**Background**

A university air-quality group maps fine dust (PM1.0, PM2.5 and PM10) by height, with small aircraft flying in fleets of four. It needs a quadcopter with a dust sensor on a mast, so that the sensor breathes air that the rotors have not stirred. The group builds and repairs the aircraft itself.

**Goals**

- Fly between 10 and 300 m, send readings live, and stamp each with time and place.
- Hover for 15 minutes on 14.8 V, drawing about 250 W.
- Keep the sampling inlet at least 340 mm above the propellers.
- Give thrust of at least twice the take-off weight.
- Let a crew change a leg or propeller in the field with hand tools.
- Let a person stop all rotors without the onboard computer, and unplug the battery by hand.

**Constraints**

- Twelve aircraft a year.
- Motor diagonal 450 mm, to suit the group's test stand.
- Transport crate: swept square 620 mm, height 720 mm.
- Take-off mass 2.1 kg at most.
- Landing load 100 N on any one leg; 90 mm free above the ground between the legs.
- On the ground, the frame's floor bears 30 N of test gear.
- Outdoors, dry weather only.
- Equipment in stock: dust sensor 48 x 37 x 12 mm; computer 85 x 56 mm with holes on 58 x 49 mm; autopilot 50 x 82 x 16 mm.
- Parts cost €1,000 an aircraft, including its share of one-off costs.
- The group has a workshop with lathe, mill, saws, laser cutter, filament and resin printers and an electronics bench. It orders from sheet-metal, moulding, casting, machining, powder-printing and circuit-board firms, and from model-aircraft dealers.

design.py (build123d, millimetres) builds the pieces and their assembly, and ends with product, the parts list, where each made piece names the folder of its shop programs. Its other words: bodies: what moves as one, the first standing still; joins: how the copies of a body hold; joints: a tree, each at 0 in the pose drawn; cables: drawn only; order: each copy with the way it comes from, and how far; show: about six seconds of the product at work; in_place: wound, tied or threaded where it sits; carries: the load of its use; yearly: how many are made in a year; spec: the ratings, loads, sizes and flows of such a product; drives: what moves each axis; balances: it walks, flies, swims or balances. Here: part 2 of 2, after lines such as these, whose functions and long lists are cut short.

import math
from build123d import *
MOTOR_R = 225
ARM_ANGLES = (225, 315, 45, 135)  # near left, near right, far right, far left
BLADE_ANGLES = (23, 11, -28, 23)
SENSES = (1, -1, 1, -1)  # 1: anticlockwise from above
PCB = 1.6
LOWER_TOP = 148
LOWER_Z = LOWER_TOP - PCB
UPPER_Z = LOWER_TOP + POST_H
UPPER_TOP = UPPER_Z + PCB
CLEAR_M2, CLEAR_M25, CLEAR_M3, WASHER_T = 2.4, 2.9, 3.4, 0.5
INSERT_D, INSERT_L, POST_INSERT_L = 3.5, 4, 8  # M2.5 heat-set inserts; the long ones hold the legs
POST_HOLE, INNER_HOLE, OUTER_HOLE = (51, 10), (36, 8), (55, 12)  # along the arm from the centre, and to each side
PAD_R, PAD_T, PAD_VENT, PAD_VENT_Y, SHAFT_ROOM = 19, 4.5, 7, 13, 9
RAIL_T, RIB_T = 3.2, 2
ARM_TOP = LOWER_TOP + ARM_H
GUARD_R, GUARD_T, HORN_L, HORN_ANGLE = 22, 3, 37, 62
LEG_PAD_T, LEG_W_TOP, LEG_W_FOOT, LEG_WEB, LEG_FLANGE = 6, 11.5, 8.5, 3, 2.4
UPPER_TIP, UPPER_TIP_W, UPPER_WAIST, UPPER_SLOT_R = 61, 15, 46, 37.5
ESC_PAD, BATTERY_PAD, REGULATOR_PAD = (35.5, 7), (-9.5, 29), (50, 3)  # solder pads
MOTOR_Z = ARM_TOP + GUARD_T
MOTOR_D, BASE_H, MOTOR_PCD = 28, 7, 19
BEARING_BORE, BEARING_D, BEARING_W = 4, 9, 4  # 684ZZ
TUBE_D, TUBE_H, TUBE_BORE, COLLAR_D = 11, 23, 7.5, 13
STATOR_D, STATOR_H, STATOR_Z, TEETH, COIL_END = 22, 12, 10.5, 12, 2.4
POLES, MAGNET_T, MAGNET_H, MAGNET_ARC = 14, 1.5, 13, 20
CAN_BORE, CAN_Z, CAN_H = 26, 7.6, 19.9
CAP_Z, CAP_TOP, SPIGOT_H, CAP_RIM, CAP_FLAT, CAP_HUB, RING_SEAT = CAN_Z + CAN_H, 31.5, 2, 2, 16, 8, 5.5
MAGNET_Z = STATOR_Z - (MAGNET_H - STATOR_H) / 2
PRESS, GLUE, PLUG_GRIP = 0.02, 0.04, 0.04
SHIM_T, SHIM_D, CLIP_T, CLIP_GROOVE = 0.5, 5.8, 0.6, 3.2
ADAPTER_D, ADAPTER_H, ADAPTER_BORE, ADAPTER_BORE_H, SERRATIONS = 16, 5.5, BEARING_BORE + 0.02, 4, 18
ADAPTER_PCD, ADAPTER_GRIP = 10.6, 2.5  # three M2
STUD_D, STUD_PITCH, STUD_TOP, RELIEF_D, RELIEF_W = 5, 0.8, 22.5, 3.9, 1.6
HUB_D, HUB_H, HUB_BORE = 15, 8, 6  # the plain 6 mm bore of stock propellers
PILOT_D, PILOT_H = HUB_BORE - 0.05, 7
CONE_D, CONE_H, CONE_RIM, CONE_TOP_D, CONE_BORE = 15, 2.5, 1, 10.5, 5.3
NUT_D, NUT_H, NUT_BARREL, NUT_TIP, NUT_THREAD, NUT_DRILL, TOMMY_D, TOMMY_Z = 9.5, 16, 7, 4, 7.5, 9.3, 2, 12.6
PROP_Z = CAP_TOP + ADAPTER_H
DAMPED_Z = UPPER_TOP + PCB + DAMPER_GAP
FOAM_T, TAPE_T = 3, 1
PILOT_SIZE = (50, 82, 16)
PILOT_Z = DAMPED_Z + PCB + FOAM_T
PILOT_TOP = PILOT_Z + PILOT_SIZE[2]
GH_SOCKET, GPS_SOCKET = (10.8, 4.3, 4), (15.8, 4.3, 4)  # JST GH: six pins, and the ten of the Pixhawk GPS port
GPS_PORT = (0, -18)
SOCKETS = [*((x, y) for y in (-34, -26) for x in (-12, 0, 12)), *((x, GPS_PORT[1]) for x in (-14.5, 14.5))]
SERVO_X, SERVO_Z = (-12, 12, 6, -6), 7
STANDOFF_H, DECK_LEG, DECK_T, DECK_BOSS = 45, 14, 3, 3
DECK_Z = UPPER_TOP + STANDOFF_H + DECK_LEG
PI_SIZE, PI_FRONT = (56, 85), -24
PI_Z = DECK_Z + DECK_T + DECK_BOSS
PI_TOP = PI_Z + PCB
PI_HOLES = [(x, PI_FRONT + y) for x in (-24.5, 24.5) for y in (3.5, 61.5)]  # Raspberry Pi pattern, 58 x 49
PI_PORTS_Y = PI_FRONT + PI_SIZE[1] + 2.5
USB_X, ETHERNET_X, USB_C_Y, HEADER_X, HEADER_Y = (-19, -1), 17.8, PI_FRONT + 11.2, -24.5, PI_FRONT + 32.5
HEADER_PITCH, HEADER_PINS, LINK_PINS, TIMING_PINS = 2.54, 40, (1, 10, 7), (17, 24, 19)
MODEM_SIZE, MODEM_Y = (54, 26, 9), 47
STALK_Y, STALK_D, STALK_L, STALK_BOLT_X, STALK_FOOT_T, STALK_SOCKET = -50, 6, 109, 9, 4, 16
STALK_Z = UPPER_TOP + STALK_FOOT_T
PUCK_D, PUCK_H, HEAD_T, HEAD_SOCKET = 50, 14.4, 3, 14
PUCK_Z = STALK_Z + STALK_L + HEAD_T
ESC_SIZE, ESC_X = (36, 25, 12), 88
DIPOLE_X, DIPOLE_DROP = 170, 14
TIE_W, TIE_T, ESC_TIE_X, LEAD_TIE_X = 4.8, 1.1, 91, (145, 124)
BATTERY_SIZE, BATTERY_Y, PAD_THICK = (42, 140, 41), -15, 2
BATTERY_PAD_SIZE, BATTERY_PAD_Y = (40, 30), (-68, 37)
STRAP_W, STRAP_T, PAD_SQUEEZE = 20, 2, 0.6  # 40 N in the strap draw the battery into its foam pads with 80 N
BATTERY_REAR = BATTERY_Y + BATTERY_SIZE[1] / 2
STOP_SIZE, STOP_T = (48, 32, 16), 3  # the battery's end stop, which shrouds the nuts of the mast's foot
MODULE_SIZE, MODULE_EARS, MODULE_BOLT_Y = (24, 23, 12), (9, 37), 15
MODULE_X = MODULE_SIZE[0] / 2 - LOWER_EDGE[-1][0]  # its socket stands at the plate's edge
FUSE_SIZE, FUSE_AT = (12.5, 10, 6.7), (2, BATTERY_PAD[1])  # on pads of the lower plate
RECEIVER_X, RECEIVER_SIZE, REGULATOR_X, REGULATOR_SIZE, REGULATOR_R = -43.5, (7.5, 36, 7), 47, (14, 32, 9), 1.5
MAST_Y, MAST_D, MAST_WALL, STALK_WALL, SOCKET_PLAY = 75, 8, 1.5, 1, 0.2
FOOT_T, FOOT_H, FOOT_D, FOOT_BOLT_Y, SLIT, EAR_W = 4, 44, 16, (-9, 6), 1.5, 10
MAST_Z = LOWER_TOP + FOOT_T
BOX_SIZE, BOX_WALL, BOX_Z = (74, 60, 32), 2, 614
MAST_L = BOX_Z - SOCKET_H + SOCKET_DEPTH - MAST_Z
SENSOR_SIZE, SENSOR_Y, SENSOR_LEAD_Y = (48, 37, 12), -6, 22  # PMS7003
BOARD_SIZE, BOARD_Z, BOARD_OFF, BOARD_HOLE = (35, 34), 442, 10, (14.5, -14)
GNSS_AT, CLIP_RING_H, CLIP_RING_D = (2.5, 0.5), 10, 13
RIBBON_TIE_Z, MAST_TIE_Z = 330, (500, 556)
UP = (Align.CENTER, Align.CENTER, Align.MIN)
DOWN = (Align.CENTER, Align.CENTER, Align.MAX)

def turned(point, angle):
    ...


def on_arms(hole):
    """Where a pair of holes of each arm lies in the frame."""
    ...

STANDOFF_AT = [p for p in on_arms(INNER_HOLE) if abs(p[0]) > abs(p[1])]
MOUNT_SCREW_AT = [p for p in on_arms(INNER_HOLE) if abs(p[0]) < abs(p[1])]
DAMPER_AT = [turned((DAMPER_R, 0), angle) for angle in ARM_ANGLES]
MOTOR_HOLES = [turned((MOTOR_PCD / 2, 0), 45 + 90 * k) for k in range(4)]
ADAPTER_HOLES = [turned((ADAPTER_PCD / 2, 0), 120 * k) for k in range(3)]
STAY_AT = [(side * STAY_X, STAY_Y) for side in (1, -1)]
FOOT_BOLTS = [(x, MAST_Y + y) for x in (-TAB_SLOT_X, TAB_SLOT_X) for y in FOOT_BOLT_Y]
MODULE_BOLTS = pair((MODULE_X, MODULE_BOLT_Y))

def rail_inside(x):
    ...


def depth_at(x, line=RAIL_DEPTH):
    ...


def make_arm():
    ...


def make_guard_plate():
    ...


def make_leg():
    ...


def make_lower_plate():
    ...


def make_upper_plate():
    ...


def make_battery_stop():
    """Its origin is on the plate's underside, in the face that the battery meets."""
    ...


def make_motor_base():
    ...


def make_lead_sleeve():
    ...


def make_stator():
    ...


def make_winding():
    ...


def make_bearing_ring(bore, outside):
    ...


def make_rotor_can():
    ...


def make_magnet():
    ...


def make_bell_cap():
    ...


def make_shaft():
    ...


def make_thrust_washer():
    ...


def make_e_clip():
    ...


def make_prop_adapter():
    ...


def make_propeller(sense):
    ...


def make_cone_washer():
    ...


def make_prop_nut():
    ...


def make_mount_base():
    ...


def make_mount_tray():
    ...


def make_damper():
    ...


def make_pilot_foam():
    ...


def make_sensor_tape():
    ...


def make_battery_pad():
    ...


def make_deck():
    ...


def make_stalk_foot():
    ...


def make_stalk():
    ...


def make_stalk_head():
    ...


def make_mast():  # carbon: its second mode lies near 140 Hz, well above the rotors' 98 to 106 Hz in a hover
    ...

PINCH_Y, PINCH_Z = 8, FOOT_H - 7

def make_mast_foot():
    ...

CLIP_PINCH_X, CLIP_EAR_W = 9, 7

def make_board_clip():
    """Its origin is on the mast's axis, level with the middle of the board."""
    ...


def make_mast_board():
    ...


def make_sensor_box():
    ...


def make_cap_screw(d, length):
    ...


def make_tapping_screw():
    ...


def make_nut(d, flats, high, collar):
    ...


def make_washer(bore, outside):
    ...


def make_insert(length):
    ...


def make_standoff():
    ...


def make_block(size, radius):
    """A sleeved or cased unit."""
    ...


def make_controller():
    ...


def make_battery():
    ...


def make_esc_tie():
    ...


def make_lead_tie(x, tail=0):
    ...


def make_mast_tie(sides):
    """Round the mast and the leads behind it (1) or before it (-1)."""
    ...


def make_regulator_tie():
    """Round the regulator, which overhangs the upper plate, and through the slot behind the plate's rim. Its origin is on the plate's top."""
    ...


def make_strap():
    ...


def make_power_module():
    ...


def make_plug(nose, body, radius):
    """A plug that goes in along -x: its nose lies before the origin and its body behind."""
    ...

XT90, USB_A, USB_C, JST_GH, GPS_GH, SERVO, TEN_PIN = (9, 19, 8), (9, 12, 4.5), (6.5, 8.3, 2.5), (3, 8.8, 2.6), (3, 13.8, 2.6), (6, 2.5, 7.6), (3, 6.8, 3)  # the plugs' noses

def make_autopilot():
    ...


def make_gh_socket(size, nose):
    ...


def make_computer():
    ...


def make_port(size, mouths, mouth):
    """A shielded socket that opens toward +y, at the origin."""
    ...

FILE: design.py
USB_Z, USB_C_Z = (3.6, 12), 1.7


def pin_at(pin):
    """From the header's middle: pin 1 is at the nose, and the even pins are at the board's edge."""
    return (HEADER_PITCH * (pin % 2 - 0.5), HEADER_PITCH * ((pin + 1) // 2 - (HEADER_PINS + 2) / 4))


def plug_y(pins):
    return (pin_at(pins[0])[1] + pin_at(pins[1])[1]) / 2


def make_header():
    with BuildPart() as header:
        Box(5, HEADER_PITCH * HEADER_PINS / 2, 2.5, align=UP)
        with Locations(*[pin_at(pin) for pin in range(1, HEADER_PINS + 1) if pin not in (LINK_PINS[2], TIMING_PINS[2])]):
            Box(0.64, 0.64, 8.5, align=UP)
    return header.part


def make_header_plug(pins):
    first, last, key = pins
    with BuildPart() as plug:
        Box(5, HEADER_PITCH * (last - first + 1) / 2 - 0.1, 14, align=UP)
        with Locations((0, -plug_y(pins))), Locations(*[pin_at(pin) for pin in range(first, last + 1) if pin != key]):
            Box(0.64 - PLUG_GRIP, 0.64, 6, align=UP, mode=Mode.SUBTRACT)
    return plug.part


def make_cooler():
    with BuildPart() as cooler:
        Box(38, 60, 3.5, align=UP)
        with Locations((-7, -20, 0)), GridLocations(3, 6.5, 8, 3):
            Box(1.2, 5, 11, align=UP)
        with Locations((12.5, -20, 0)):
            Box(13, 20, 3.5, align=UP, mode=Mode.SUBTRACT)
    return cooler.part


def make_cooler_fan():
    with BuildPart() as fan:
        with BuildSketch():
            RectangleRounded(30, 30, 4)
        extrude(amount=7.5)
        with BuildSketch(Plane.XY.offset(1.5)):
            Circle(11.5)
            Circle(6, mode=Mode.SUBTRACT)
            with PolarLocations(8.8, 11):
                Rectangle(8, 0.8, rotation=25, mode=Mode.SUBTRACT)
        extrude(amount=6, mode=Mode.SUBTRACT)
    return fan.part


def make_serial_adapter():
    with BuildPart() as adapter:
        Box(24, 14, PCB, align=(Align.MIN, Align.CENTER, Align.CENTER))
        with Locations((9, 0, PCB / 2)):
            Box(5, 5, 1, align=UP)
        with Locations((22, 0, PCB / 2)):
            Box(4, 12.5, 2.5, align=UP)
    return adapter.part


def make_modem():
    with BuildPart() as modem:
        Box(*MODEM_SIZE, align=DOWN)
        fillet(modem.edges().filter_by(Axis.X), 2)
    return modem.part


def make_aerial():
    with BuildPart() as aerial:
        Cylinder(4, 10, align=UP)
        fillet(aerial.edges().sort_by(Axis.Z)[-1], 1.5)
    return aerial.part


def make_dipole():
    with BuildPart() as dipole:
        Box(10, 2.4, 2, align=DOWN)  # taped under the arm's rail
        Cone(3.2, 1.1, DIPOLE_DROP, align=DOWN)
        with Locations(Plane((0, 0, -DIPOLE_DROP), z_dir=(-1, 1, 0))):
            Cylinder(0.9, 56)
            Cylinder(1.8, 20)
    return dipole.part


def make_puck():
    with BuildPart() as puck:
        with BuildSketch(Plane.XZ):
            with BuildLine():
                Polyline((0, PUCK_H), (0, 0), (PUCK_D / 2 - 4, 0))
                ThreePointArc((PUCK_D / 2 - 4, 0), (PUCK_D / 2, 6), (PUCK_D / 2 - 4, PUCK_H - 2))
                TangentArc((0, PUCK_H), (PUCK_D / 2 - 4, PUCK_H - 2), tangent=(1, 0))
            make_face()
        revolve(axis=Axis.Z)
        with Locations((0, 0, 6)):  # the seam of its two shells
            Torus(PUCK_D / 2, 0.3, mode=Mode.SUBTRACT)
        with BuildSketch(Plane.XY.offset(PUCK_H - 2.2)), Locations((-14, -10)):  # the status lamp's window
            SlotOverall(6, 2, rotation=-55)
        extrude(amount=3, mode=Mode.SUBTRACT)
        with BuildSketch(Plane.XZ.offset(-PUCK_D / 2 + 6)):  # the cable's outlet
            with Locations((0, 6)):
                RectangleRounded(11, 9, 3)
        extrude(amount=-14)
        with Locations((PUCK_D / 2 - 8, -3, PUCK_H - 2.5)):
            Cylinder(2.2, 1.8, align=UP)  # the arming switch
    return puck.part


def make_dust_sensor():
    wide, deep, high = SENSOR_SIZE
    with BuildPart() as sensor:
        Box(wide, deep, high, align=UP)
        fillet(sensor.edges().filter_by(Axis.Z), 1)
        with Locations((9, -deep / 2, high / 2)):
            Box(18, 8, 6, mode=Mode.SUBTRACT)  # the fan's outlet
        with Locations(Plane.XZ.offset(deep / 2) * Pos(-12, high / 2)), GridLocations(4.5, 0, 4, 1):
            Hole(1.5, 4)  # inlets
        with Locations((0, deep / 2, high / 2)):
            Box(TEN_PIN[1], 2 * TEN_PIN[0], TEN_PIN[2], mode=Mode.SUBTRACT)
    return sensor.part


def make_gnss_module():
    with BuildPart() as module:
        Box(16, 16, 2.4, align=UP)
        with BuildSketch():
            RectangleRounded(15, 15, 1.5)
        extrude(amount=6.4)
    return module.part


def make_bullet():
    with BuildPart() as bullet:
        Cylinder(2.4, 16)
        chamfer(bullet.edges().filter_by(GeomType.CIRCLE), 0.9)
    return bullet.part


# ---------------------------------------------------------------- places
def facing(origin, out, up=(0, 0, 1)):
    """The place of a plug whose lead leaves along out."""
    return Plane(origin, x_dir=out, z_dir=up).location


def pointing(origin, axis):
    """The place of a screw or nut whose z is axis."""
    return Plane(origin, z_dir=axis).location


ARMS = [Rot(0, 0, angle) for angle in ARM_ANGLES]
MOTORS = [arm * Pos(MOTOR_R, 0, MOTOR_Z) for arm in ARMS]
ROTOR_AT = [turned((MOTOR_R, 0, MOTOR_Z), angle) for angle in ARM_ANGLES]
ROTORS = [Pos(*at) * Rot(0, 0, angle) for at, angle in zip(ROTOR_AT, BLADE_ANGLES)]
BEARING_Z = (0, TUBE_H - BEARING_W)
STALK_BOLTS = [(x, -UPPER_SLOT_R) for x in (-STALK_BOLT_X, STALK_BOLT_X)]
BOARD = Plane.XZ.offset(BOARD_OFF - MAST_Y).location * Pos(0, BOARD_Z)
BOARD_PORT = (0, MAST_Y - BOARD_OFF - PCB - GH_SOCKET[1] / 2, BOARD_Z - BOARD_SIZE[1] / 2 + 1)
BATTERY_Z = LOWER_Z - PAD_THICK + PAD_SQUEEZE - BATTERY_SIZE[2]
SENSOR_Z = BOX_Z + BOX_WALL + TAPE_T
SENSOR_PORT = (0, MAST_Y + SENSOR_Y + SENSOR_SIZE[1] / 2, SENSOR_Z + SENSOR_SIZE[2] / 2)
XT90_AT, XT90_PIN = (MODULE_X - MODULE_SIZE[0] / 2, 0, LOWER_TOP + MODULE_SIZE[2] / 2), 5.45
POWER_SOCKET, RADIO_SOCKET, LINK_SOCKET = USED_SOCKETS = (6, 3, 2)
LINK_PLUG_Y, TIMING_PLUG_Y, COOLER_Y = HEADER_Y + plug_y(LINK_PINS), HEADER_Y + plug_y(TIMING_PINS), PI_FRONT + 36
GPS_BODY = (4, 14, 3.4)
GH_BODY, SERVO_BODY, XT90_BODY, USB_A_BODY, USB_C_BODY, SHELL_BODY = (4, 9, 3.4), (8, 2.6, 7.8), (20, 21, 10.5), (16, 15, 7), (24, 11, 6), (13, 12, 4.5)
LOOP_LIFT = (3, 0, 7, 7)  # how much higher each arm's slack loops hang
PHASES = (("red", 2.1, 188.5, 6.8, 7.2), ("black", 0, 163.5, -6.4, 1), ("blue", -2.1, 188.5, -6.8, -6))  # colour, y at the motor, where it drops through the truss, y of its bullet
RISES = ((140.5, 6.4, 7), (135.5, 6.4, 0), (138.5, -6.4, -7))  # where each phase comes up through the truss again, y at the controller
DIPOLE_AT = (DIPOLE_X, rail_inside(DIPOLE_X) + RAIL_T - 1.2, ARM_TOP - depth_at(DIPOLE_X))
BULLET_WAY = Vector(-4, 0, 3).normalized()


def bullet_at(rotor, phase):
    return Vector(166, PHASES[phase][4], 150 + LOOP_LIFT[rotor])


# ---------------------------------------------------------------- cables
def cable(d, colour, corners, angle=0):
    """A lead that sweeps smoothly inside a run of corners."""
    p = [Vector(turned(tuple(corner), angle)) for corner in corners]
    legs = list(zip(p, p[1:]))
    stations = [(p[0], legs[0]), *(((a + b) / 2, (a, b)) for a, b in legs[1:-1]), (p[-1], legs[-1])]
    return {"d": d, "finish": f"{colour} plastic", "through": [["frame", [round(v, 2) for v in at], [round(v, 3) for v in (b - a).normalized()]] for at, (a, b) in stations]}


def ribbon(colours, corners):
    """Thin wires side by side."""
    return [cable(1, colour, [(x + k - (len(colours) - 1) / 2, y, z) for x, y, z in corners]) for k, colour in enumerate(colours)]


def drive_cables(rotor):
    """One arm's phase leads, the controller's supply and its signal pair."""
    angle, lift, esc_z, leads = ARM_ANGLES[rotor], LOOP_LIFT[rotor], ARM_TOP + ESC_SIZE[2] / 2, []
    inner, outer, exit_z = ESC_X - ESC_SIZE[0] / 2, ESC_X + ESC_SIZE[0] / 2, MOTOR_Z + 1.6
    for phase, (colour, start, drop, side, _) in enumerate(PHASES):
        plug, (rise_x, rise_y, end) = bullet_at(rotor, phase), RISES[phase]
        low = plug - BULLET_WAY * 25
        down = [(drop, side, exit_z + 1), (drop, side, 176)] if drop > 180 else [(drop + 20, -2, exit_z + 4), (drop, side, exit_z + 1), (drop, side, 168), (drop + 16, side, 164)]
        leads.append(cable(2, colour, [(MOTOR_R - 8.6, start, MOTOR_Z + STATOR_Z - COIL_END), (MOTOR_R - 11, start, exit_z), (203, start, exit_z), *down, (200, plug.Y, 150 + lift), low, plug - BULLET_WAY * 8], angle))
        leads.append(cable(2, "black", [plug + BULLET_WAY * 8, plug + BULLET_WAY * 13, (rise_x, rise_y, 161 + lift / 2), (rise_x, rise_y, 184), (rise_x, rise_y, 195), (125, end, 194.2), (113, end, esc_z - 2),
                                        (outer, end, esc_z - 2)], angle))
    for colour, side in (("red", 1), ("black", -1)):
        leads.append(cable(2.6, colour, [(inner, 7 * side, esc_z), (60, 7 * side, esc_z), (55, 29 * side, esc_z - 3), (56, 23 * side, 166), (40, 18 * side, 156),
                                         (ESC_PAD[0], ESC_PAD[1] * side, LOWER_TOP + 1.3)], angle))
    hand, servo_z = math.copysign(1, ROTOR_AT[rotor][0]), PILOT_Z + SERVO_Z
    for colour, up in (("white", 0.7), ("black", -0.7)):
        start = [turned(p, angle) for p in ((inner, 0, esc_z + 3 + up), (60, 0, esc_z + 3 + up))]
        if ROTOR_AT[rotor][1] < 0:
            slack = [(52, -14, 208), (62, -32, 200), (80, -26, 186), (84, -20, 204), (62, -8, 216)]
            way = [*(turned((x, y * hand, z + up), angle) for x, y, z in slack), (40 * hand, -22, 214 + up), (40 * hand, 30, 216 + up), (28 * hand, 66, 216 + up)]
        else:
            way = [(38 * hand, 40, 211 + up), (24 * hand, 60, servo_z + up)]
        leads.append(cable(1.3, colour, [*start, *way, (SERVO_X[rotor], 62, servo_z + up), (SERVO_X[rotor], PILOT_SIZE[1] / 2 + SERVO_BODY[0], servo_z + up)]))
    return leads


def to_socket(at, high):
    return [(*at, high), (*at, PILOT_TOP + GH_BODY[0])]


def stack_cables():
    leads, behind = [], MAST_Y + MAST_D / 2 + 1.2
    for colour, side in (("red", 1), ("black", -1)):
        y, z = XT90_PIN * side, XT90_AT[2]
        plug, low = XT90_AT[0] - XT90_BODY[0], 116 + 2.5 * side
        leads.append(cable(4, colour, [(-10, BATTERY_REAR, low), (-10, 78, low), (-50, 78, low - 4), (-62, 44, low - 4), (plug - 14, y, low - 4), (plug - 14, y, z), (plug, y, z)]))
        pad_x, pad_y = BATTERY_PAD[0], BATTERY_PAD[1] * side
        leads.append(cable(4, colour, [(MODULE_X + MODULE_SIZE[0] / 2, y, z), (pad_x, y, z), (pad_x, pad_y, LOWER_TOP + 2)]))
        pad_x, pad_y = REGULATOR_PAD[0], REGULATOR_PAD[1] * side
        leads.append(cable(1.8, colour, [(pad_x, pad_y, LOWER_TOP), (pad_x, pad_y, 158), (pad_x - 7, 2 * pad_y, 169), (pad_x, pad_y, 180), (pad_x, pad_y, UPPER_TOP)]))
    leads.append(cable(2.4, "black", [(-UPPER_SLOT_R, 0, LOWER_TOP + MODULE_SIZE[2]), (-UPPER_SLOT_R, 0, 178), (-UPPER_SLOT_R, 0, 202), (-36, -4, 234), *to_socket(SOCKETS[POWER_SOCKET], 234)]))
    leads.append(cable(1.6, "red", [(RECEIVER_X, -RECEIVER_SIZE[1] / 2, UPPER_TOP + 3.5), (RECEIVER_X, -26, UPPER_TOP + 3.5), (RECEIVER_X, -27, 210), (-34, -28, 232), *to_socket(SOCKETS[RADIO_SOCKET], 232)]))
    coax = [turned(p, ARM_ANGLES[0]) for p in ((50, -32, 186), (76, -26, 164), (106, 0, 156), (136, 20, 168), (154, DIPOLE_AT[1] + 1, 175), (DIPOLE_X - 2, DIPOLE_AT[1], 175))]
    leads.append(cable(1.2, "black", [(RECEIVER_X - RECEIVER_SIZE[0] / 2, -14, UPPER_TOP + 3.5), (RECEIVER_X - 10, -14, UPPER_TOP + 3.5), *coax]))
    outlet = PUCK_Z + 6
    leads.append(cable(3.5, "black", [(0, STALK_Y + PUCK_D / 2 + 8, outlet), (0, -3, outlet), (-28, 2, 300), (-41, 3, 274), (-42, 2, 240), *to_socket(GPS_PORT, 242)]))
    header_top = PI_TOP + 16.5
    leads.append(cable(1.6, "#a8b83c", [(HEADER_X, LINK_PLUG_Y, header_top), (HEADER_X, LINK_PLUG_Y, 281), (-10, -40, 281), (-2, -62, 278), (18, -54, 250), *to_socket(SOCKETS[LINK_SOCKET], 238)]))
    port_y, plug_z, near, far = BOARD_PORT[1], BOARD_PORT[2] - GH_BODY[0], MAST_Y - MAST_D / 2 - 0.7, behind + 0.5
    leads += ribbon(("#6b5330", "black", "black", "black", "black"),
                    [(0, port_y, plug_z), (0, port_y, 417), (0, near, 408), (0, near, 396), (0, near, 300), (0, near, 280), (-12, 56, 277),
                     (HEADER_X, 40, 277), (HEADER_X, TIMING_PLUG_Y, 284), (HEADER_X, TIMING_PLUG_Y, header_top)])
    hole_y, adapter = MAST_Y + SENSOR_LEAD_Y + 1.5, (USB_X[0], PI_PORTS_Y + SHELL_BODY[0] + 22, PI_TOP + USB_Z[1] + PCB / 2 + 2.5)
    leads += ribbon(("red", "black", "white"),
                    [(0, SENSOR_PORT[1] + GH_BODY[0], SENSOR_PORT[2]), (0, hole_y, SENSOR_PORT[2]), (0, hole_y, 608), (0, far + 5, 598), (0, far + 5, 574), (0, far, 568), (0, far, 546), (0, far, 470),
                     (0, far + 2, 456), (0, far + 2, 428), (0, far, 414), (0, far, 350), (0, far, 300), (0, far, 282), (-10, 90, 280), (*adapter[:2], 280), adapter])
    usb_z, modem_z = PI_TOP + USB_Z[0], DECK_Z - MODEM_SIZE[2] / 2
    leads.append(cable(3, "black", [(USB_X[0], PI_PORTS_Y + USB_A_BODY[0], usb_z), (USB_X[0], 96, usb_z), (12, 96, modem_z), (12, MODEM_Y + MODEM_SIZE[1] / 2, modem_z)]))
    coil = [(111 + 0.65 * k, -23 * math.cos(k * math.pi / 3), 185 - 24.5 * math.sin(k * math.pi / 3)) for k in range(32)]
    spare = [turned(p, ARM_ANGLES[2]) for p in ((80, -26, 214), (106, -24, 214), *coil, (132, 14, 158), (104, 16, 156), (80, -10, 156), (72, -28, 170), (64, -36, 190))]
    plug_z = PI_TOP + USB_C_Z
    leads.append(cable(3.4, "white", [(PI_SIZE[0] / 2 + 1 + USB_C_BODY[0], USB_C_Y, plug_z), (76, USB_C_Y, plug_z), (76, 0, 228), (60, 14, 212), *spare, (68, 6, UPPER_TOP + 4.5),
                                      (REGULATOR_X + REGULATOR_SIZE[0] / 2, 6, UPPER_TOP + 4.5)]))
    return leads


if __name__ == "__main__":
    arm, leg, guard, insert, post_insert = make_arm(), make_leg(), make_guard_plate(), make_insert(INSERT_L), make_insert(POST_INSERT_L)
    base, stator, winding, can, magnet, cap, shaft = make_motor_base(), make_stator(), make_winding(), make_rotor_can(), make_magnet(), make_bell_cap(), make_shaft()
    inner_ring, outer_ring, shim, e_clip = make_bearing_ring(BEARING_BORE, 5.6), make_bearing_ring(6, BEARING_D), make_thrust_washer(), make_e_clip()
    adapter, cone, prop_nut = make_prop_adapter(), make_cone_washer(), make_prop_nut()
    left_hand, right_hand = make_propeller(-1), make_propeller(1)
    m25x6, m25x8, m25x16, m25x25 = (make_cap_screw(2.5, length) for length in (6, 8, 16, 25))
    m2x6, m3x10, m3x12, m3x16 = make_cap_screw(2, 6), make_cap_screw(3, 10), make_cap_screw(3, 12), make_cap_screw(3, 16)
    nut_seats = [(*p, z - WASHER_T) for bolts, z in ((STALK_BOLTS, UPPER_Z), (FOOT_BOLTS, LOWER_Z - STOP_T), (MODULE_BOLTS, LOWER_Z)) for p in bolts]
    lock_nut, washer, tapping, standoff, damper = make_nut(3, 5.5, 2.4, 1.6), make_washer(3.2, 7), make_tapping_screw(), make_standoff(), make_damper()
    esc, esc_tie, mast_tie, bullet, battery_pad = make_controller(), make_esc_tie(), make_mast_tie([1]), make_bullet(), make_battery_pad()
    gh_socket, gh_plug, servo_plug = make_gh_socket(GH_SOCKET, JST_GH), make_plug(JST_GH, GH_BODY, 0.4), make_plug(SERVO, SERVO_BODY, 0.3)
    usb_port, sleeve, leg_washer = make_port((14.5, 17.5, 16), USB_Z, USB_A), make_lead_sleeve(), make_washer(2.7, 6)
    assembly = Compound(children=[
        Pos(0, 0, LOWER_Z) * make_lower_plate(),  # Lower plate-1
        Pos(0, 0, UPPER_Z) * make_upper_plate(),  # Upper plate-1
        *[place * Pos(0, 0, LOWER_TOP) * arm for place in ARMS[:3]],  # Arm
        ARMS[3] * Pos(0, 0, LOWER_TOP) * arm,  # Red arm-1
        *[place * leg for place in ARMS],  # Leg
        *[Pos(*p, LOWER_TOP) * Rot(180, 0, 0) * post_insert for p in on_arms(POST_HOLE)],  # Post insert
        *[Pos(*p, UPPER_Z) * insert for p in on_arms(OUTER_HOLE) + on_arms(INNER_HOLE)],  # Insert
        *[Pos(*p, PI_Z) * insert for p in PI_HOLES],  # Insert
        *[Pos(*p, UPPER_Z) * insert for p in STAY_AT],  # Insert
        *[Pos(*p, LOWER_Z - LEG_PAD_T - WASHER_T) * leg_washer for p in on_arms(POST_HOLE)],  # Leg washer
        *[Pos(*p, LOWER_Z - LEG_PAD_T - WASHER_T) * Rot(180, 0, 0) * m25x16 for p in on_arms(POST_HOLE)],  # Leg screw
        *[Pos(*p, UPPER_TOP) * m25x6 for p in (*on_arms(OUTER_HOLE), *STAY_AT)],  # Plate screw
        *[place * (Pos(0, 0, -GUARD_T) if sense > 0 else Rot(180, 0, 0)) * guard for place, sense in zip(MOTORS, SENSES)],  # Guard plate
        *[place * Pos(*p, -GUARD_T - PAD_T - WASHER_T) * washer for place in MOTORS for p in MOTOR_HOLES],  # Motor washer
        *[place * Pos(*p, -GUARD_T - PAD_T - WASHER_T) * Rot(180, 0, 0) * m3x12 for place in MOTORS for p in MOTOR_HOLES],  # Motor screw
        *[place * base for place in MOTORS],  # Motor base
        *[place * sleeve for place in MOTORS],  # Lead sleeve
        *[place * Pos(0, 0, STATOR_Z) * stator for place in MOTORS],  # Stator
        *[place * Pos(0, 0, STATOR_Z) * winding for place in MOTORS],  # Winding
        *[place * Pos(0, 0, z) * outer_ring for place in MOTORS for z in BEARING_Z],  # Bearing outer ring
        *[place * Pos(0, 0, z) * inner_ring for place in ROTORS for z in BEARING_Z],  # Bearing inner ring
        *[place * Pos(0, 0, CAN_Z) * can for place in ROTORS],  # Rotor can
        *[place * Rot(0, 0, 360 / POLES * k) * Pos(0, 0, MAGNET_Z) * magnet for place in ROTORS for k in range(POLES)],  # Magnet
        *[place * Pos(0, 0, CAP_Z) * cap for place in ROTORS],  # Bell cap
        *[place * shaft for place in ROTORS],  # Shaft
        *[place * Pos(0, 0, -SHIM_T) * shim for place in ROTORS],  # Thrust washer
        *[place * Pos(0, 0, -SHIM_T - CLIP_T) * e_clip for place in ROTORS],  # E-clip
        *[place * Pos(0, 0, CAP_TOP) * adapter for place in ROTORS[0::2]],  # Propeller adapter
        *[place * Pos(0, 0, CAP_TOP) * adapter for place in ROTORS[1::2]],  # Left-hand adapter
        *[place * Pos(*p, CAP_TOP + ADAPTER_GRIP) * m2x6 for place in ROTORS for p in ADAPTER_HOLES],  # Adapter screw
        *[place * Pos(0, 0, PROP_Z) * right_hand for place in ROTORS[0::2]],  # Propeller CCW
        *[place * Pos(0, 0, PROP_Z) * left_hand for place in ROTORS[1::2]],  # Propeller CW
        *[place * Pos(0, 0, PROP_Z + HUB_H) * cone for place in ROTORS],  # Cone washer
        *[place * Pos(0, 0, PROP_Z + HUB_H + CONE_H) * prop_nut for place in ROTORS[0::2]],  # Propeller nut
        *[place * Pos(0, 0, PROP_Z + HUB_H + CONE_H) * prop_nut for place in ROTORS[1::2]],  # Left-hand nut
        *[place * Pos(ESC_X, 0, ARM_TOP) * esc for place in ARMS],  # Speed controller
        *[place * Pos(ESC_TIE_X, 0, ARM_TOP) * esc_tie for place in ARMS],  # Controller tie
        ARMS[0] * Pos(LEAD_TIE_X[0], 0, ARM_TOP) * make_lead_tie(LEAD_TIE_X[0]),  # Left lead tie-1
        ARMS[1] * Pos(LEAD_TIE_X[1], 0, ARM_TOP) * make_lead_tie(LEAD_TIE_X[1], 11),  # Right lead tie-1
        *[place * pointing(bullet_at(rotor, phase), BULLET_WAY) * bullet for rotor, place in enumerate(ARMS) for phase in range(3)],  # Bullet connector
        *[Pos(0, y, LOWER_Z - PAD_THICK) * battery_pad for y in BATTERY_PAD_Y],  # Battery pad
        Pos(0, BATTERY_Y, BATTERY_Z) * make_battery(),  # Battery-1
        Pos(0, BATTERY_REAR, LOWER_Z) * make_battery_stop(),  # Battery stop-1
        Pos(0, 0, LOWER_Z) * make_strap(),  # Battery strap-1
        Pos(MODULE_X, 0, LOWER_TOP) * make_power_module(),  # Power module-1
        *[Pos(*p, LOWER_TOP + PCB) * m3x10 for p in MODULE_BOLTS],  # Module bolt
        Pos(*FUSE_AT, LOWER_TOP) * make_block(FUSE_SIZE, 0.4),  # Main fuse-1
        facing(XT90_AT, (-1, 0, 0)) * make_plug(XT90, XT90_BODY, 2),  # Battery plug-1
        Pos(REGULATOR_X, 0, UPPER_TOP) * make_block(REGULATOR_SIZE, REGULATOR_R),  # Regulator-1
        Pos(0, 0, UPPER_TOP) * make_regulator_tie(),  # Regulator tie-1
        Pos(RECEIVER_X, 0, UPPER_TOP) * make_block(RECEIVER_SIZE, 2.2),  # Radio receiver-1
        ARMS[0] * Pos(*DIPOLE_AT) * Rot(0, -math.degrees(math.atan(depth_at(0) - depth_at(1))), 0) * make_dipole(),  # Receiver aerial-1
        Pos(0, 0, UPPER_TOP) * make_mount_base(),  # Mount base-1
        *[Pos(*p, UPPER_TOP + PCB) * m25x8 for p in MOUNT_SCREW_AT],  # Mount screw
        *[Pos(*p, UPPER_TOP) * damper for p in DAMPER_AT],  # Damper
        Pos(0, 0, DAMPED_Z) * make_mount_tray(),  # Mount tray-1
        Pos(0, 0, DAMPED_Z + PCB) * make_pilot_foam(),  # Autopilot foam-1
        Pos(0, 0, PILOT_Z) * make_autopilot(),  # Autopilot-1
        *[Pos(*p, PILOT_TOP) * gh_socket for p in SOCKETS],  # Autopilot socket
        *[facing((*SOCKETS[k], PILOT_TOP), (0, 0, 1), (0, -1, 0)) * gh_plug for k in USED_SOCKETS],  # Signal plug
        Pos(*GPS_PORT, PILOT_TOP) * make_gh_socket(GPS_SOCKET, GPS_GH),  # GPS socket-1
        facing((*GPS_PORT, PILOT_TOP), (0, 0, 1), (0, -1, 0)) * make_plug(GPS_GH, GPS_BODY, 0.4),  # GPS plug-1
        facing(SENSOR_PORT, (0, 1, 0)) * make_plug(TEN_PIN, GH_BODY, 0.4),  # Sensor plug-1
        *[facing((x, PILOT_SIZE[1] / 2, PILOT_Z + SERVO_Z), (0, 1, 0)) * servo_plug for x in SERVO_X],  # Servo plug
        *[Pos(*p, UPPER_TOP) * standoff for p in STANDOFF_AT],  # Standoff
        Pos(0, 0, DECK_Z) * make_deck(),  # Deck-1
        *[Pos(*p, DECK_Z + DECK_T) * m25x25 for p in STANDOFF_AT],  # Deck screw
        Pos(0, MODEM_Y, DECK_Z) * make_modem(),  # Modem-1
        pointing((-MODEM_SIZE[0] / 2, MODEM_Y + 8, DECK_Z - MODEM_SIZE[2] / 2), (-1, 0, 0)) * make_aerial(),  # Modem aerial-1
        Pos(0, 0, PI_Z) * make_computer(),  # Computer-1
        *[Pos(x, PI_PORTS_Y, PI_TOP) * usb_port for x in USB_X],  # USB port
        Pos(ETHERNET_X, PI_PORTS_Y, PI_TOP) * make_port((16, 21, 13.5), (6.5,), (14, 12, 8.5)),  # Ethernet port-1
        Pos(PI_SIZE[0] / 2 + 1, USB_C_Y, PI_TOP) * Rot(0, 0, -90) * make_port((9.2, 7.5, 2 * USB_C_Z), (USB_C_Z,), USB_C),  # Power port-1
        Pos(HEADER_X, HEADER_Y, PI_TOP) * make_header(),  # Pin header-1
        Pos(-1.5, COOLER_Y, PI_TOP) * make_cooler(),  # Cooler-1
        Pos(-1.5, COOLER_Y + 13, PI_TOP + 3.5) * make_cooler_fan(),  # Cooler fan-1
        *[Pos(*p, PI_TOP) * m25x6 for p in PI_HOLES],  # Computer screw
        Pos(HEADER_X, LINK_PLUG_Y, PI_TOP + 2.5) * make_header_plug(LINK_PINS),  # Header plug-1
        Pos(HEADER_X, TIMING_PLUG_Y, PI_TOP + 2.5) * make_header_plug(TIMING_PINS),  # Timing plug-1
        facing((PI_SIZE[0] / 2 + 1, USB_C_Y, PI_TOP + USB_C_Z), (1, 0, 0)) * make_plug(USB_C, USB_C_BODY, 2.5),  # Power plug-1
        facing((USB_X[0], PI_PORTS_Y, PI_TOP + USB_Z[0]), (0, 1, 0)) * make_plug(USB_A, USB_A_BODY, 1.5),  # Modem plug-1
        facing((USB_X[0], PI_PORTS_Y, PI_TOP + USB_Z[1]), (0, 1, 0)) * make_plug(USB_A, SHELL_BODY, 0.4),  # Adapter shell-1
        facing((USB_X[0], PI_PORTS_Y + SHELL_BODY[0], PI_TOP + USB_Z[1]), (0, 1, 0)) * make_serial_adapter(),  # Serial adapter-1
        Pos(0, STALK_Y, UPPER_TOP) * make_stalk_foot(),  # Stalk foot-1
        *[Pos(*p, STALK_Z) * m3x12 for p in STALK_BOLTS],  # Foot bolt
        *[Pos(*p, MAST_Z) * m3x16 for p in FOOT_BOLTS],  # Mast bolt
        *[Pos(*p) * washer for p in nut_seats],  # Washer
        *[Pos(*p) * Rot(180, 0, 0) * lock_nut for p in nut_seats],  # Lock nut
        Pos(0, STALK_Y, STALK_Z) * make_stalk(),  # Stalk-1
        Pos(0, STALK_Y, STALK_Z + STALK_L) * make_stalk_head(),  # Stalk head-1
        Pos(0, STALK_Y, PUCK_Z) * make_puck(),  # Satellite receiver-1
        Pos(0, MAST_Y, LOWER_TOP) * make_mast_foot(),  # Mast foot-1
        pointing((EAR_W / 2, MAST_Y + PINCH_Y, LOWER_TOP + PINCH_Z), (1, 0, 0)) * m3x16,  # Pinch bolt-1
        pointing((-EAR_W / 2, MAST_Y + PINCH_Y, LOWER_TOP + PINCH_Z), (-1, 0, 0)) * lock_nut,  # Lock nut-9
        Pos(0, MAST_Y, MAST_Z) * make_mast(),  # Mast-1
        *[Pos(0, MAST_Y, z) * mast_tie for z in MAST_TIE_Z],  # Mast tie
        Pos(0, MAST_Y, RIBBON_TIE_Z) * make_mast_tie([1, -1]),  # Ribbon tie-1
        Pos(0, MAST_Y, BOARD_Z) * make_board_clip(),  # Board clip-1
        pointing((CLIP_PINCH_X, MAST_Y + CLIP_EAR_W / 2, BOARD_Z), (0, 1, 0)) * m3x12,  # Clip screw-1
        pointing((CLIP_PINCH_X, MAST_Y - CLIP_EAR_W / 2, BOARD_Z), (0, -1, 0)) * lock_nut,  # Lock nut-10
        BOARD * make_mast_board(),  # Mast board-1
        Pos(*BOARD_PORT) * Rot(180, 0, 0) * gh_socket,  # Board socket-1
        facing(BOARD_PORT, (0, 0, -1), (0, -1, 0)) * gh_plug,  # Signal plug-4
        BOARD * Pos(*GNSS_AT, PCB) * make_gnss_module(),  # Timing module-1
        *[BOARD * Pos(side * BOARD_HOLE[0], BOARD_HOLE[1], PCB) * tapping for side in (1, -1)],  # Board screw
        Pos(0, MAST_Y, BOX_Z) * make_sensor_box(),  # Sensor box-1

        Pos(0, MAST_Y + SENSOR_Y, BOX_Z + BOX_WALL) * make_sensor_tape(),  # Sensor tape-1
        Pos(0, MAST_Y + SENSOR_Y, SENSOR_Z) * make_dust_sensor(),  # Dust sensor-1
    ])


# ---------------------------------------------------------------- product
def made(folder, material, finish, **more):
    return {"folder": folder, "material": material, "finish": finish, **more}


def unit(name, finish, grams, material="ABS", **more):
    return {"bought": name, "finish": finish, "material": material, "grams": grams, **more}


def thread(male, d, pitch, start, end):
    return {"male": male, "d": d, "pitch": pitch, "from": list(start), "to": list(end)}


def copies(piece, *numbers):
    return [f"{piece}-{n}" for n in numbers]


def share(piece, rotor, each):
    """The copies of a piece that belong to one rotor or arm."""
    return copies(piece, *range(rotor * each + 1, (rotor + 1) * each + 1))


def put(names, way=(0, 0, 1), travel=30, **more):
    return {"put": [names] if isinstance(names, str) else names, "from": [round(v, 4) for v in way], "travel": travel, **more}


BELOW = (0, 0, -1)
ARM_NAMES = ["Arm-1", "Arm-2", "Arm-3", "Red arm-1"]
PROP_NAMES, ADAPTER_NAMES, NUT_NAMES = ([f"{piece}-{n}" for n in (1, 2) for piece in hands] for hands in (
    ("Propeller CCW", "Propeller CW"), ("Propeller adapter", "Left-hand adapter"), ("Propeller nut", "Left-hand nut")))
DECK_INSERTS, STAY_INSERTS = copies("Insert", 17, 18, 19, 20), copies("Insert", 21, 22)
MAST_TIES = ["Mast tie-1", "Mast tie-2", "Ribbon tie-1"]
ROTOR_NAMES = [f"rotor {k + 1}" for k in range(4)]
COMPUTER_PARTS = ["Computer-1", "USB port-1", "USB port-2", "Ethernet port-1", "Power port-1", "Pin header-1", "Cooler-1", "Cooler fan-1"]
MOTOR = "2212 brushless outrunner motor, 900 rpm/V, 14.8 V 16 A, balanced"
PROPELLER = "three-blade propeller 9.5 x 5, moulded glass-filled nylon, balanced, 6 mm bore"
COMPUTER = "Raspberry Pi 5 computer with active cooler, 5 V 5 A"
AUTOPILOT = "Pixhawk autopilot with IMU and barometer, 5.2 V 2 W"
SERIAL = "CP2102 USB serial adapter, 5 V"
MODEM = "4G LTE USB modem with stub aerial, 5 V 3 W"
BLUE, NYLON, ALUMINIUM = "#16308f anodised", "#e6e3d8 plastic", "aluminium 6061-T6"
ADAPTER_THREADS = [thread(True, STUD_D, STUD_PITCH, (0, 0, STUD_TOP), (0, 0, ADAPTER_H + PILOT_H + RELIEF_W))]
NUT_THREADS = [thread(False, STUD_D, STUD_PITCH, (0, 0, 0), (0, 0, NUT_THREAD))]


def bell_copies(k):
    """The motor's turning half."""
    return [*(f"{piece}-{k + 1}" for piece in ("Rotor can", "Bell cap", "Shaft", "Thrust washer", "E-clip")), *share("Magnet", k, POLES), *share("Bearing inner ring", k, 2)]


def rotor_copies(k):
    return [*bell_copies(k), ADAPTER_NAMES[k], *share("Adapter screw", k, 3), PROP_NAMES[k], f"Cone washer-{k + 1}", NUT_NAMES[k]]


def arm_inserts(k):
    """Those in the posts, and those on top."""
    return share("Post insert", k, 2), share("Insert", k, 2) + share("Insert", k + 4, 2)


def drive_joins(k):
    n = k + 1
    return [*([name, ARM_NAMES[k], "press"] for names in arm_inserts(k) for name in names),
            [f"Controller tie-{n}", ARM_NAMES[k], "tie"], [f"Controller tie-{n}", f"Speed controller-{n}", "tie"], [f"Servo plug-{n}", "Autopilot-1", "press"]]


def drive_steps(k):
    """One arm with its motor, built aside."""
    n, (posts, top) = k + 1, arm_inserts(k)
    motor = [*(f"{piece}-{n}" for piece in ("Motor base", "Stator", "Winding", "Lead sleeve")), *share("Bearing outer ring", k, 2), *bell_copies(k)]
    return {"group": f"arm {n}", "steps": [{"put": [ARM_NAMES[k]]}, put(posts, BELOW, 15), put(top, travel=10), put(f"Guard plate-{n}"), put(motor),
                                           put(share("Motor washer", k, 4), BELOW, 60), put(share("Motor screw", k, 4), BELOW, 60), put(ADAPTER_NAMES[k]), put(share("Adapter screw", k, 3)),
                                           put(f"Speed controller-{n}"), {"put": [f"Controller tie-{n}"], "in_place": "tied"}]}


product = {
    "name": "Dust-mapping quadcopter",
    "yearly": 12,
    "balances": True,
    "pieces": {
        "Lower plate": made("lower_plate", "FR4", "black mask"),
        "Upper plate": made("upper_plate", "FR4", "black mask"),
        "Arm": made("arm", "PA12", NYLON),
        "Red arm": made("arm", "PA12", "#8f1d18 plastic"),
        "Leg": made("leg", "PA12", "#d9d7d0 plastic"),
        "Guard plate": made("guard_plate", "PA12", "white plastic"),
        "Battery stop": made("battery_stop", "PA12", "black plastic"),
        "Battery pad": made("battery_pad", "foam", "#4f9a3c plastic"),
        "Mount base": made("mount_base", "FR4", "black mask"),
        "Mount tray": made("mount_tray", "FR4", "black mask"),
        "Autopilot foam": made("autopilot_foam", "foam", "light grey plastic"),
        "Deck": made("deck", "PA12", "white plastic"),
        "Stalk foot": made("stalk_foot", "PA12", "black plastic"),
        "Stalk": made("stalk", ALUMINIUM, "black anodised"),
        "Stalk head": made("stalk_head", "PA12", "black plastic"),
        "Mast foot": made("mast_foot", "PA12", "black plastic"),
        "Board clip": made("board_clip", "PA12", "white plastic"),
        "Mast board": made("mast_board", "FR4", "red mask"),
        "Sensor box": made("sensor_box", "PETG", "#4b4b4f plastic"),
        "Sensor tape": made("sensor_tape", "foam", "black plastic"),
        "Motor base": unit(MOTOR, BLUE, 9.4, ALUMINIUM, threads=[thread(False, 3, 0.5, (*p, 0), (*p, BASE_H)) for p in MOTOR_HOLES]),
        "Stator": unit(MOTOR, "dark grey paint", 14, "electrical steel M270-35A"),
        "Winding": unit(MOTOR, "copper", 9, "copper"),
        "Lead sleeve": unit(MOTOR, "black rubber", 0.05, "rubber"),
        "Bearing outer ring": unit(MOTOR, "steel", 0.7, "bearing steel 100Cr6"),
        "Bearing inner ring": unit(MOTOR, "steel", 0.3, "bearing steel 100Cr6"),
        "Rotor can": unit(MOTOR, "nickel", 13.2, "steel"),
        "Magnet": unit(MOTOR, "nickel", 0.62, "steel"),
        "Bell cap": unit(MOTOR, BLUE, 7.2, ALUMINIUM, threads=[thread(False, 2, 0.4, (*p, CAP_TOP - CAP_Z), (*p, -SPIGOT_H)) for p in ADAPTER_HOLES]),
        "Shaft": unit(MOTOR, "stainless steel", 3.6, "stainless steel 420"),
        "Thrust washer": unit(MOTOR, "brass", 0.06, "brass C360"),
        "E-clip": unit(MOTOR, "blackened steel", 0.1, "spring steel"),
        # The propeller is clamped, not keyed: if it slips, its drag winds the nut tighter. For that the clockwise rotors have left-hand threads;
        "Propeller adapter": unit("bolt-on propeller adapter for 2212 motors, M5 right-hand", BLUE, 3.4, ALUMINIUM, threads=ADAPTER_THREADS),
        "Left-hand adapter": unit("bolt-on propeller adapter for 2212 motors, M5 left-hand", BLUE, 3.4, ALUMINIUM, threads=ADAPTER_THREADS),
        "Cone washer": unit("cone washer 15 x 5.3 of the propeller adapter", BLUE, 0.9, ALUMINIUM),
        "Propeller nut": unit("bullet nut M5 right-hand", BLUE, 2, ALUMINIUM, threads=NUT_THREADS),
        "Left-hand nut": unit("bullet nut M5 left-hand", BLUE, 2, ALUMINIUM, threads=NUT_THREADS),
        "Propeller CCW": unit(f"{PROPELLER}, anticlockwise", "#2c2c30 plastic", 12, "PA6-GF30"),
        "Propeller CW": unit(f"{PROPELLER}, clockwise", "#2c2c30 plastic", 12, "PA6-GF30"),
        "Mast": unit(f"pultruded carbon fibre tube 8 x 5, sold cut to {MAST_L}", "black plastic", 21.6, "carbon fibre"),
        "Adapter screw": {"bought": "ISO4762 M2x6", "finish": "blackened steel"},
        "Post insert": {"bought": "INSERT M2.5x8"},
        "Insert": {"bought": "INSERT M2.5x4"},
        "Leg screw": {"bought": "ISO4762 M2.5x16", "finish": "blackened steel"},
        "Leg washer": {"bought": "ISO7089 M2.5"},
        "Plate screw": {"bought": "ISO4762 M2.5x6", "finish": "blackened steel"},
        "Mount screw": {"bought": "ISO4762 M2.5x8", "finish": "blackened steel"},
        "Deck screw": {"bought": "ISO4762 M2.5x25"},
        "Computer screw": {"bought": "ISO4762 M2.5x6"},
        "Motor screw": {"bought": "ISO4762 M3x12", "finish": "blackened steel"},
        "Motor washer": {"bought": "ISO7089 M3"},
        "Foot bolt": {"bought": "ISO4762 M3x12", "finish": "blackened steel"},
        "Mast bolt": {"bought": "ISO4762 M3x16", "finish": "blackened steel"},
        "Module bolt": {"bought": "ISO4762 M3x10", "finish": "blackened steel"},
        "Pinch bolt": {"bought": "ISO4762 M3x16"},
        "Clip screw": {"bought": "ISO4762 M3x12", "finish": "blackened steel"},
        "Board screw": {"bought": "TAPPING 2.2x6.5", "finish": "blackened steel"},
        "Washer": {"bought": "ISO7089 M3"},
        "Lock nut": {"bought": "ISO10511 M3"},
        "Standoff": unit("hexagon standoff M2.5 x 45, male-female", "black paint", 2.6, ALUMINIUM,
                         threads=[thread(True, 2.5, 0.45, (0, 0, 0), (0, 0, -6)), thread(False, 2.5, 0.45, (0, 0, STANDOFF_H), (0, 0, STANDOFF_H - 10))]),
        "Damper": unit("silicone damping ball 11 x 14", "#5fc4cf rubber", 0.9, "silicone"),
        "Speed controller": unit("brushless speed controller 30 A, 14.8 V", "#23252e plastic", 26),
        "Bullet connector": unit("3.5 mm bullet connector pair in its sleeve, 40 A", "black plastic", 1.2, "brass C360"),
        "Controller tie": unit("cable tie 4.8 x 200", "#dfe0e6 plastic", 1, "PA6"),
        "Left lead tie": unit("cable tie 4.8 x 120", "#dfe0e6 plastic", 0.6, "PA6"),
        "Right lead tie": unit("cable tie 4.8 x 120", "#dfe0e6 plastic", 0.6, "PA6"),
        "Mast tie": unit("cable tie 2.5 x 60", "black plastic", 0.1, "PA6"),
        "Ribbon tie": unit("cable tie 2.5 x 60", "black plastic", 0.1, "PA6"),
        "Regulator tie": unit("cable tie 2.5 x 100", "black plastic", 0.2, "PA6"),
        "Battery": unit("LiPo battery 4S 14.8 V 5200 mAh 35C with balance lead", "#66666a plastic", 480),
        "Battery strap": unit("hook-and-loop battery strap 20 x 250", "#4f9a3c plastic", 5, "fabric"),
        "Battery plug": unit("XT90 battery plug, 90 A", "yellow plastic", 7, "PA6"),
        "Power module": unit("screw-down power module with XT90 socket, 90 A current sensor, 5.2 V 3 A out", "black plastic", 24, "FR4"),
        "Main fuse": unit("surface-mount fuse 80 A 75 V, 12.5 x 10 x 6.7", "black plastic", 3, "copper"),
        "Regulator": unit("step-down regulator 14.8 V to 5.1 V 5 A", "#2d5f9a plastic", 18),
        "Radio receiver": unit("2.4 GHz radio receiver in its sleeve, 5 V", "#1f9c8c plastic", 5),
        "Receiver aerial": unit("2.4 GHz T dipole aerial on its coaxial lead", "black plastic", 1.5),
        "Autopilot": unit(AUTOPILOT, "#17171a plastic", 38),
        "Autopilot socket": unit(AUTOPILOT, "white plastic", 0.2),
        "GPS socket": unit(AUTOPILOT, "white plastic", 0.3),
        "GPS plug": unit("JST GH plug, 10 pins", "white plastic", 0.3, "PA6"),
        "Board socket": unit("JST GH socket, 6 pins", "white plastic", 0.2, "PA6"),
        "Signal plug": unit("JST GH plug, 6 pins", "white plastic", 0.2, "PA6"),
        "Sensor plug": unit("2 x 5 plug, 1.27 pitch", "black plastic", 0.2, "PA6"),
        "Servo plug": unit("three-pin servo plug", "black plastic", 0.4, "PA6"),
        "Modem": unit(MODEM, "black plastic", 24),
        "Modem aerial": unit(MODEM, "#e8b820 plastic", 3),
        "Computer": unit(COMPUTER, "#2f7a45 paint", 26, "FR4"),
        "USB port": unit(COMPUTER, "nickel", 5, "steel"),
        "Ethernet port": unit(COMPUTER, "nickel", 6, "steel"),
        "Power port": unit(COMPUTER, "nickel", 1, "steel"),
        "Pin header": unit(COMPUTER, "black plastic", 3),
        "Cooler": unit(COMPUTER, "aluminium", 19, "aluminium 6063-T6"),
        "Cooler fan": unit(COMPUTER, "black plastic", 5),
        "Header plug": unit("2 x 5 header plug, 2.54 pitch, one way blanked", "#3a2f4a plastic", 1, "PA6"),
        "Timing plug": unit("2 x 4 header plug, 2.54 pitch, one way blanked", "black plastic", 0.8, "PA6"),
        "Power plug": unit("USB-C plug, 5 A", "white plastic", 3),
        "Modem plug": unit("USB-A plug", "black plastic", 4),
        "Adapter shell": unit(SERIAL, "nickel", 2, "steel"),
        "Serial adapter": unit(SERIAL, "#b02430 paint", 2, "FR4"),
        "Satellite receiver": unit("M10 GNSS receiver with compass, buzzer and arming switch, 5 V", "#25262c plastic", 32),
        "Timing module": unit("Quectel L80-R GNSS module with patch aerial, 3.3 V", "#62625c paint", 6, "steel"),
        "Dust sensor": unit("PMS7003 laser dust sensor with fan, 5 V 100 mA", "#2f6590 paint", 28, "steel"),
    },
    "bodies": {"frame": ["Lower plate-1"], **{name: rotor_copies(k) for k, name in enumerate(ROTOR_NAMES)}},
    # Screws in metal threads get medium thread locker.
    "joins": [
        *(join for k in range(4) for join in drive_joins(k)),
        *([name, "Deck-1", "press"] for name in DECK_INSERTS), *([name, "Mast foot-1", "press"] for name in STAY_INSERTS),
        ["Left lead tie-1", "Arm-1", "tie"], ["Right lead tie-1", "Arm-2", "tie"], *([name, "Mast-1", "tie"] for name in MAST_TIES),
        ["Battery pad-1", "Lower plate-1", "glue"], ["Battery pad-2", "Lower plate-1", "glue"], ["Battery strap-1", "Lower plate-1", "tie"], ["Battery strap-1", "Battery-1", "tie"],
        ["Main fuse-1", "Lower plate-1", "solder"], ["GPS plug-1", "GPS socket-1", "press"], ["Timing plug-1", "Pin header-1", "press"],
        ["Battery plug-1", "Power module-1", "press"], ["Regulator-1", "Upper plate-1", "glue"], ["Radio receiver-1", "Upper plate-1", "glue"],
        ["Regulator tie-1", "Upper plate-1", "tie"], ["Regulator tie-1", "Regulator-1", "tie"],
        *([name, plate, "snap"] for name in copies("Damper", 1, 2, 3, 4) for plate in ("Mount base-1", "Mount tray-1")),
        ["Autopilot foam-1", "Mount tray-1", "glue"], ["Autopilot-1", "Autopilot foam-1", "glue"],
        *([f"Signal plug-{n + 1}", f"Autopilot socket-{k + 1}", "press"] for n, k in enumerate(USED_SOCKETS)), ["Sensor plug-1", "Dust sensor-1", "press"],
        ["Modem-1", "Deck-1", "glue"], ["Header plug-1", "Pin header-1", "press"], ["Power plug-1", "Power port-1", "press"], ["Modem plug-1", "USB port-1", "press"], ["Adapter shell-1", "USB port-1", "press"],
        ["Stalk-1", "Stalk foot-1", "glue"], ["Stalk head-1", "Stalk-1", "glue"], ["Satellite receiver-1", "Stalk head-1", "glue"],
        ["Mast foot-1", "Mast-1", "clamp"], ["Board clip-1", "Mast-1", "clamp"], ["Timing module-1", "Mast board-1", "solder"],
        ["Board socket-1", "Mast board-1", "solder"], ["Signal plug-4", "Board socket-1", "press"], ["Receiver aerial-1", "Arm-1", "glue"],
        ["Sensor box-1", "Mast-1", "glue"], ["Sensor tape-1", "Sensor box-1", "glue"], ["Dust sensor-1", "Sensor tape-1", "glue"],
    ],
    "joints": [{"name": name, "type": "hinge", "on": "frame", "moves": name, "at": list(at), "axis": [0, 0, sense]} for name, at, sense in zip(ROTOR_NAMES, ROTOR_AT, SENSES)],
    # 900 rpm/V is 0.0106 N m/A: 11.5 A rated and 16 A peak, where the autopilot caps the throttle.
    # A rotor hovers at 5,900 rpm and 0.075 N m with 4.5 N, and gives 10.4 N at its peak, near 9,000 rpm.
    "drives": [{"joint": name, "by": [f"Stator-{k + 1}", f"Bell cap-{k + 1}"], "rated": 0.12, "peak": 0.17, "speed": 54000, "brake": False} for k, name in enumerate(ROTOR_NAMES)],
    # Rail 14.8 V, 17 A in a hover and 57 A at the throttle's cap of 85%: battery, 12 AWG leads, XT90 plug (the hard disconnect), power module, lower plate with its 80 A fuse.
    #   The flight pack has no cut-off of its own: the autopilot reads the power module and lands at 14 V. The pack's balance lead is left off
    #   Motors 1 to 4, 16 A peak each: a 30 A controller on the arm, 16 AWG supply from the plate's pads, three phase leads with bullet connectors.
    #   They have no brake and no encoder: the controller commutates on back-EMF and takes its throttle from the autopilot by a white and black pair.
    #   Its active braking is off, so that the torque on a propeller's nut never turns round.
    # Rail 5.2 V, 3 A: power module to the autopilot by a six-core lead; the autopilot feeds the radio receiver and the satellite receiver by their own leads.
    #   The satellite receiver's lead has the ten cores of the GPS port: 5 V, TX, RX, SCL, SDA, arming switch, its lamp, 3.3 V, buzzer, ground.
    #   Stop: that arming switch and the radio's kill channel cut all four throttles in the autopilot, without the computer.
    # Rail 5.1 V, 5 A: regulator, from the plate's pads behind a 5 A fuse, to the computer and its fan by the white USB-C lead.
    #   The computer feeds the modem by USB, and the dust sensor and its fan through the serial adapter.
    #   The regulator has no USB Power Delivery, so the computer's firmware is set for a 5 A supply: its USB ports then give 1.6 A in all.
    #   Autopilot link, on the header plug: UART0, pins 8 (TX), 10 (RX) and 6 (ground); the 5 V ways are empty.
    # Rail 3.3 V, 30 mA: the computer's header to the mast board, on the timing plug: pins 17 (3.3 V) and 20 (ground), UART3 on 24 (TX) and 21 (RX), the second pulse on 18.
    "cables": [*(lead for k in range(4) for lead in drive_cables(k)), *stack_cables()],
    # The bullet connectors come soldered to their leads, and hang in them.
    "order": [
        *(drive_steps(k) for k in range(4)),
        {"group": "damped mount", "steps": [{"put": ["Mount base-1"]}, put(copies("Damper", 1, 2, 3, 4))]},
        {"group": "deck", "steps": [{"put": ["Deck-1"]}, put(DECK_INSERTS, travel=10), put(["Modem-1", "Modem aerial-1"], BELOW)]},
        {"group": "top", "steps": [{"put": ["Upper plate-1"]}, put("Stalk foot-1"), put(copies("Foot bolt", 1, 2)), put(copies("Washer", 1, 2), BELOW), put(copies("Lock nut", 1, 2), BELOW)]},
        {"group": "board", "steps": [{"put": ["Mast board-1"]}, put(["Timing module-1", "Board socket-1"], (0, -1, 0)), put("Signal plug-4", BELOW)]},
        {"group": "sensor", "steps": [{"put": ["Dust sensor-1"]}, put("Sensor plug-1", (0, 1, 0))]},
        {"put": ["Lower plate-1"]}, put("Main fuse-1"), put("Power module-1"), put(copies("Module bolt", 1, 2)), put(copies("Washer", 7, 8), BELOW), put(copies("Lock nut", 7, 8), BELOW),
        put(copies("Battery pad", 1, 2), BELOW), put("Mast foot-1"), put(STAY_INSERTS, travel=10), put(copies("Mast bolt", 1, 2, 3, 4), travel=50), put("Battery stop-1", BELOW),
        put(copies("Washer", 3, 4, 5, 6), BELOW), put(copies("Lock nut", 3, 4, 5, 6), BELOW),
        put("Mast-1", travel=50), put("Pinch bolt-1", (1, 0, 0)), put("Lock nut-9", (-1, 0, 0)),
        *(step for k in range(4) for step in (put(f"@arm {k + 1}"), put(f"Leg-{k + 1}", BELOW), put(share("Leg washer", k, 2), BELOW), put(share("Leg screw", k, 2), BELOW))),
        put("Receiver aerial-1", BELOW), put(copies("Bullet connector", *range(1, 13)), BELOW), {"put": ["Left lead tie-1", "Right lead tie-1"], "in_place": "tied"},
        put("@top"), put(copies("Plate screw", *range(1, 11))), put("@damped mount"), put(copies("Mount screw", 1, 2, 3, 4)), put("Mount tray-1"),
        put(copies("Standoff", 1, 2, 3, 4)), put("Autopilot foam-1", travel=50), put(["Autopilot-1", *copies("Autopilot socket", *range(1, 9)), "GPS socket-1"], travel=50),
        put([*copies("Signal plug", 1, 2, 3), "GPS plug-1"]), put(copies("Servo plug", 1, 2, 3, 4), (0, 1, 0), 12), put(["Regulator-1", "Radio receiver-1"]),
        {"put": ["Regulator tie-1"], "in_place": "tied"},
        put("@deck"), put(copies("Deck screw", 1, 2, 3, 4)), put(COMPUTER_PARTS), put(copies("Computer screw", 1, 2, 3, 4)),
        put(["Header plug-1", "Timing plug-1"]), put("Power plug-1", (1, 0, 0)), put("Modem plug-1", (0, 1, 0)), put(["Adapter shell-1", "Serial adapter-1"], (0, 1, 0)),
        put("Stalk-1"), put("Stalk head-1"), put("Satellite receiver-1"),
        put("Board clip-1", travel=200), put("Clip screw-1", (0, 1, 0)), put("Lock nut-10", (0, -1, 0)), put("@board", (0, -1, 0)), put(copies("Board screw", 1, 2), (0, -1, 0)),
        put("Sensor box-1", travel=45), put("Sensor tape-1", travel=40), put("@sensor", travel=40), {"put": MAST_TIES, "in_place": "tied"},
        put("Battery-1", BELOW), {"put": ["Battery strap-1"], "in_place": "threaded"}, put("Battery plug-1", (-1, 0, 0)),
        put(PROP_NAMES), put(copies("Cone washer", 1, 2, 3, 4)), put(NUT_NAMES),
    ],
    "show": [*({"move": {name: 360}, "seconds": 0.5} for name in ROTOR_NAMES),
             {"move": dict.fromkeys(ROTOR_NAMES, 1080), "seconds": 1.5},
             {"move": dict.fromkeys(ROTOR_NAMES, 3960), "seconds": 3, "steady": True}],
    "carries": [{"on": ["Lower plate-1"], "newtons": 30}],
    "spec": {"grams": 1830,
             "volts": 14.8, "watts": 250, "run_hours": 0.25},
}
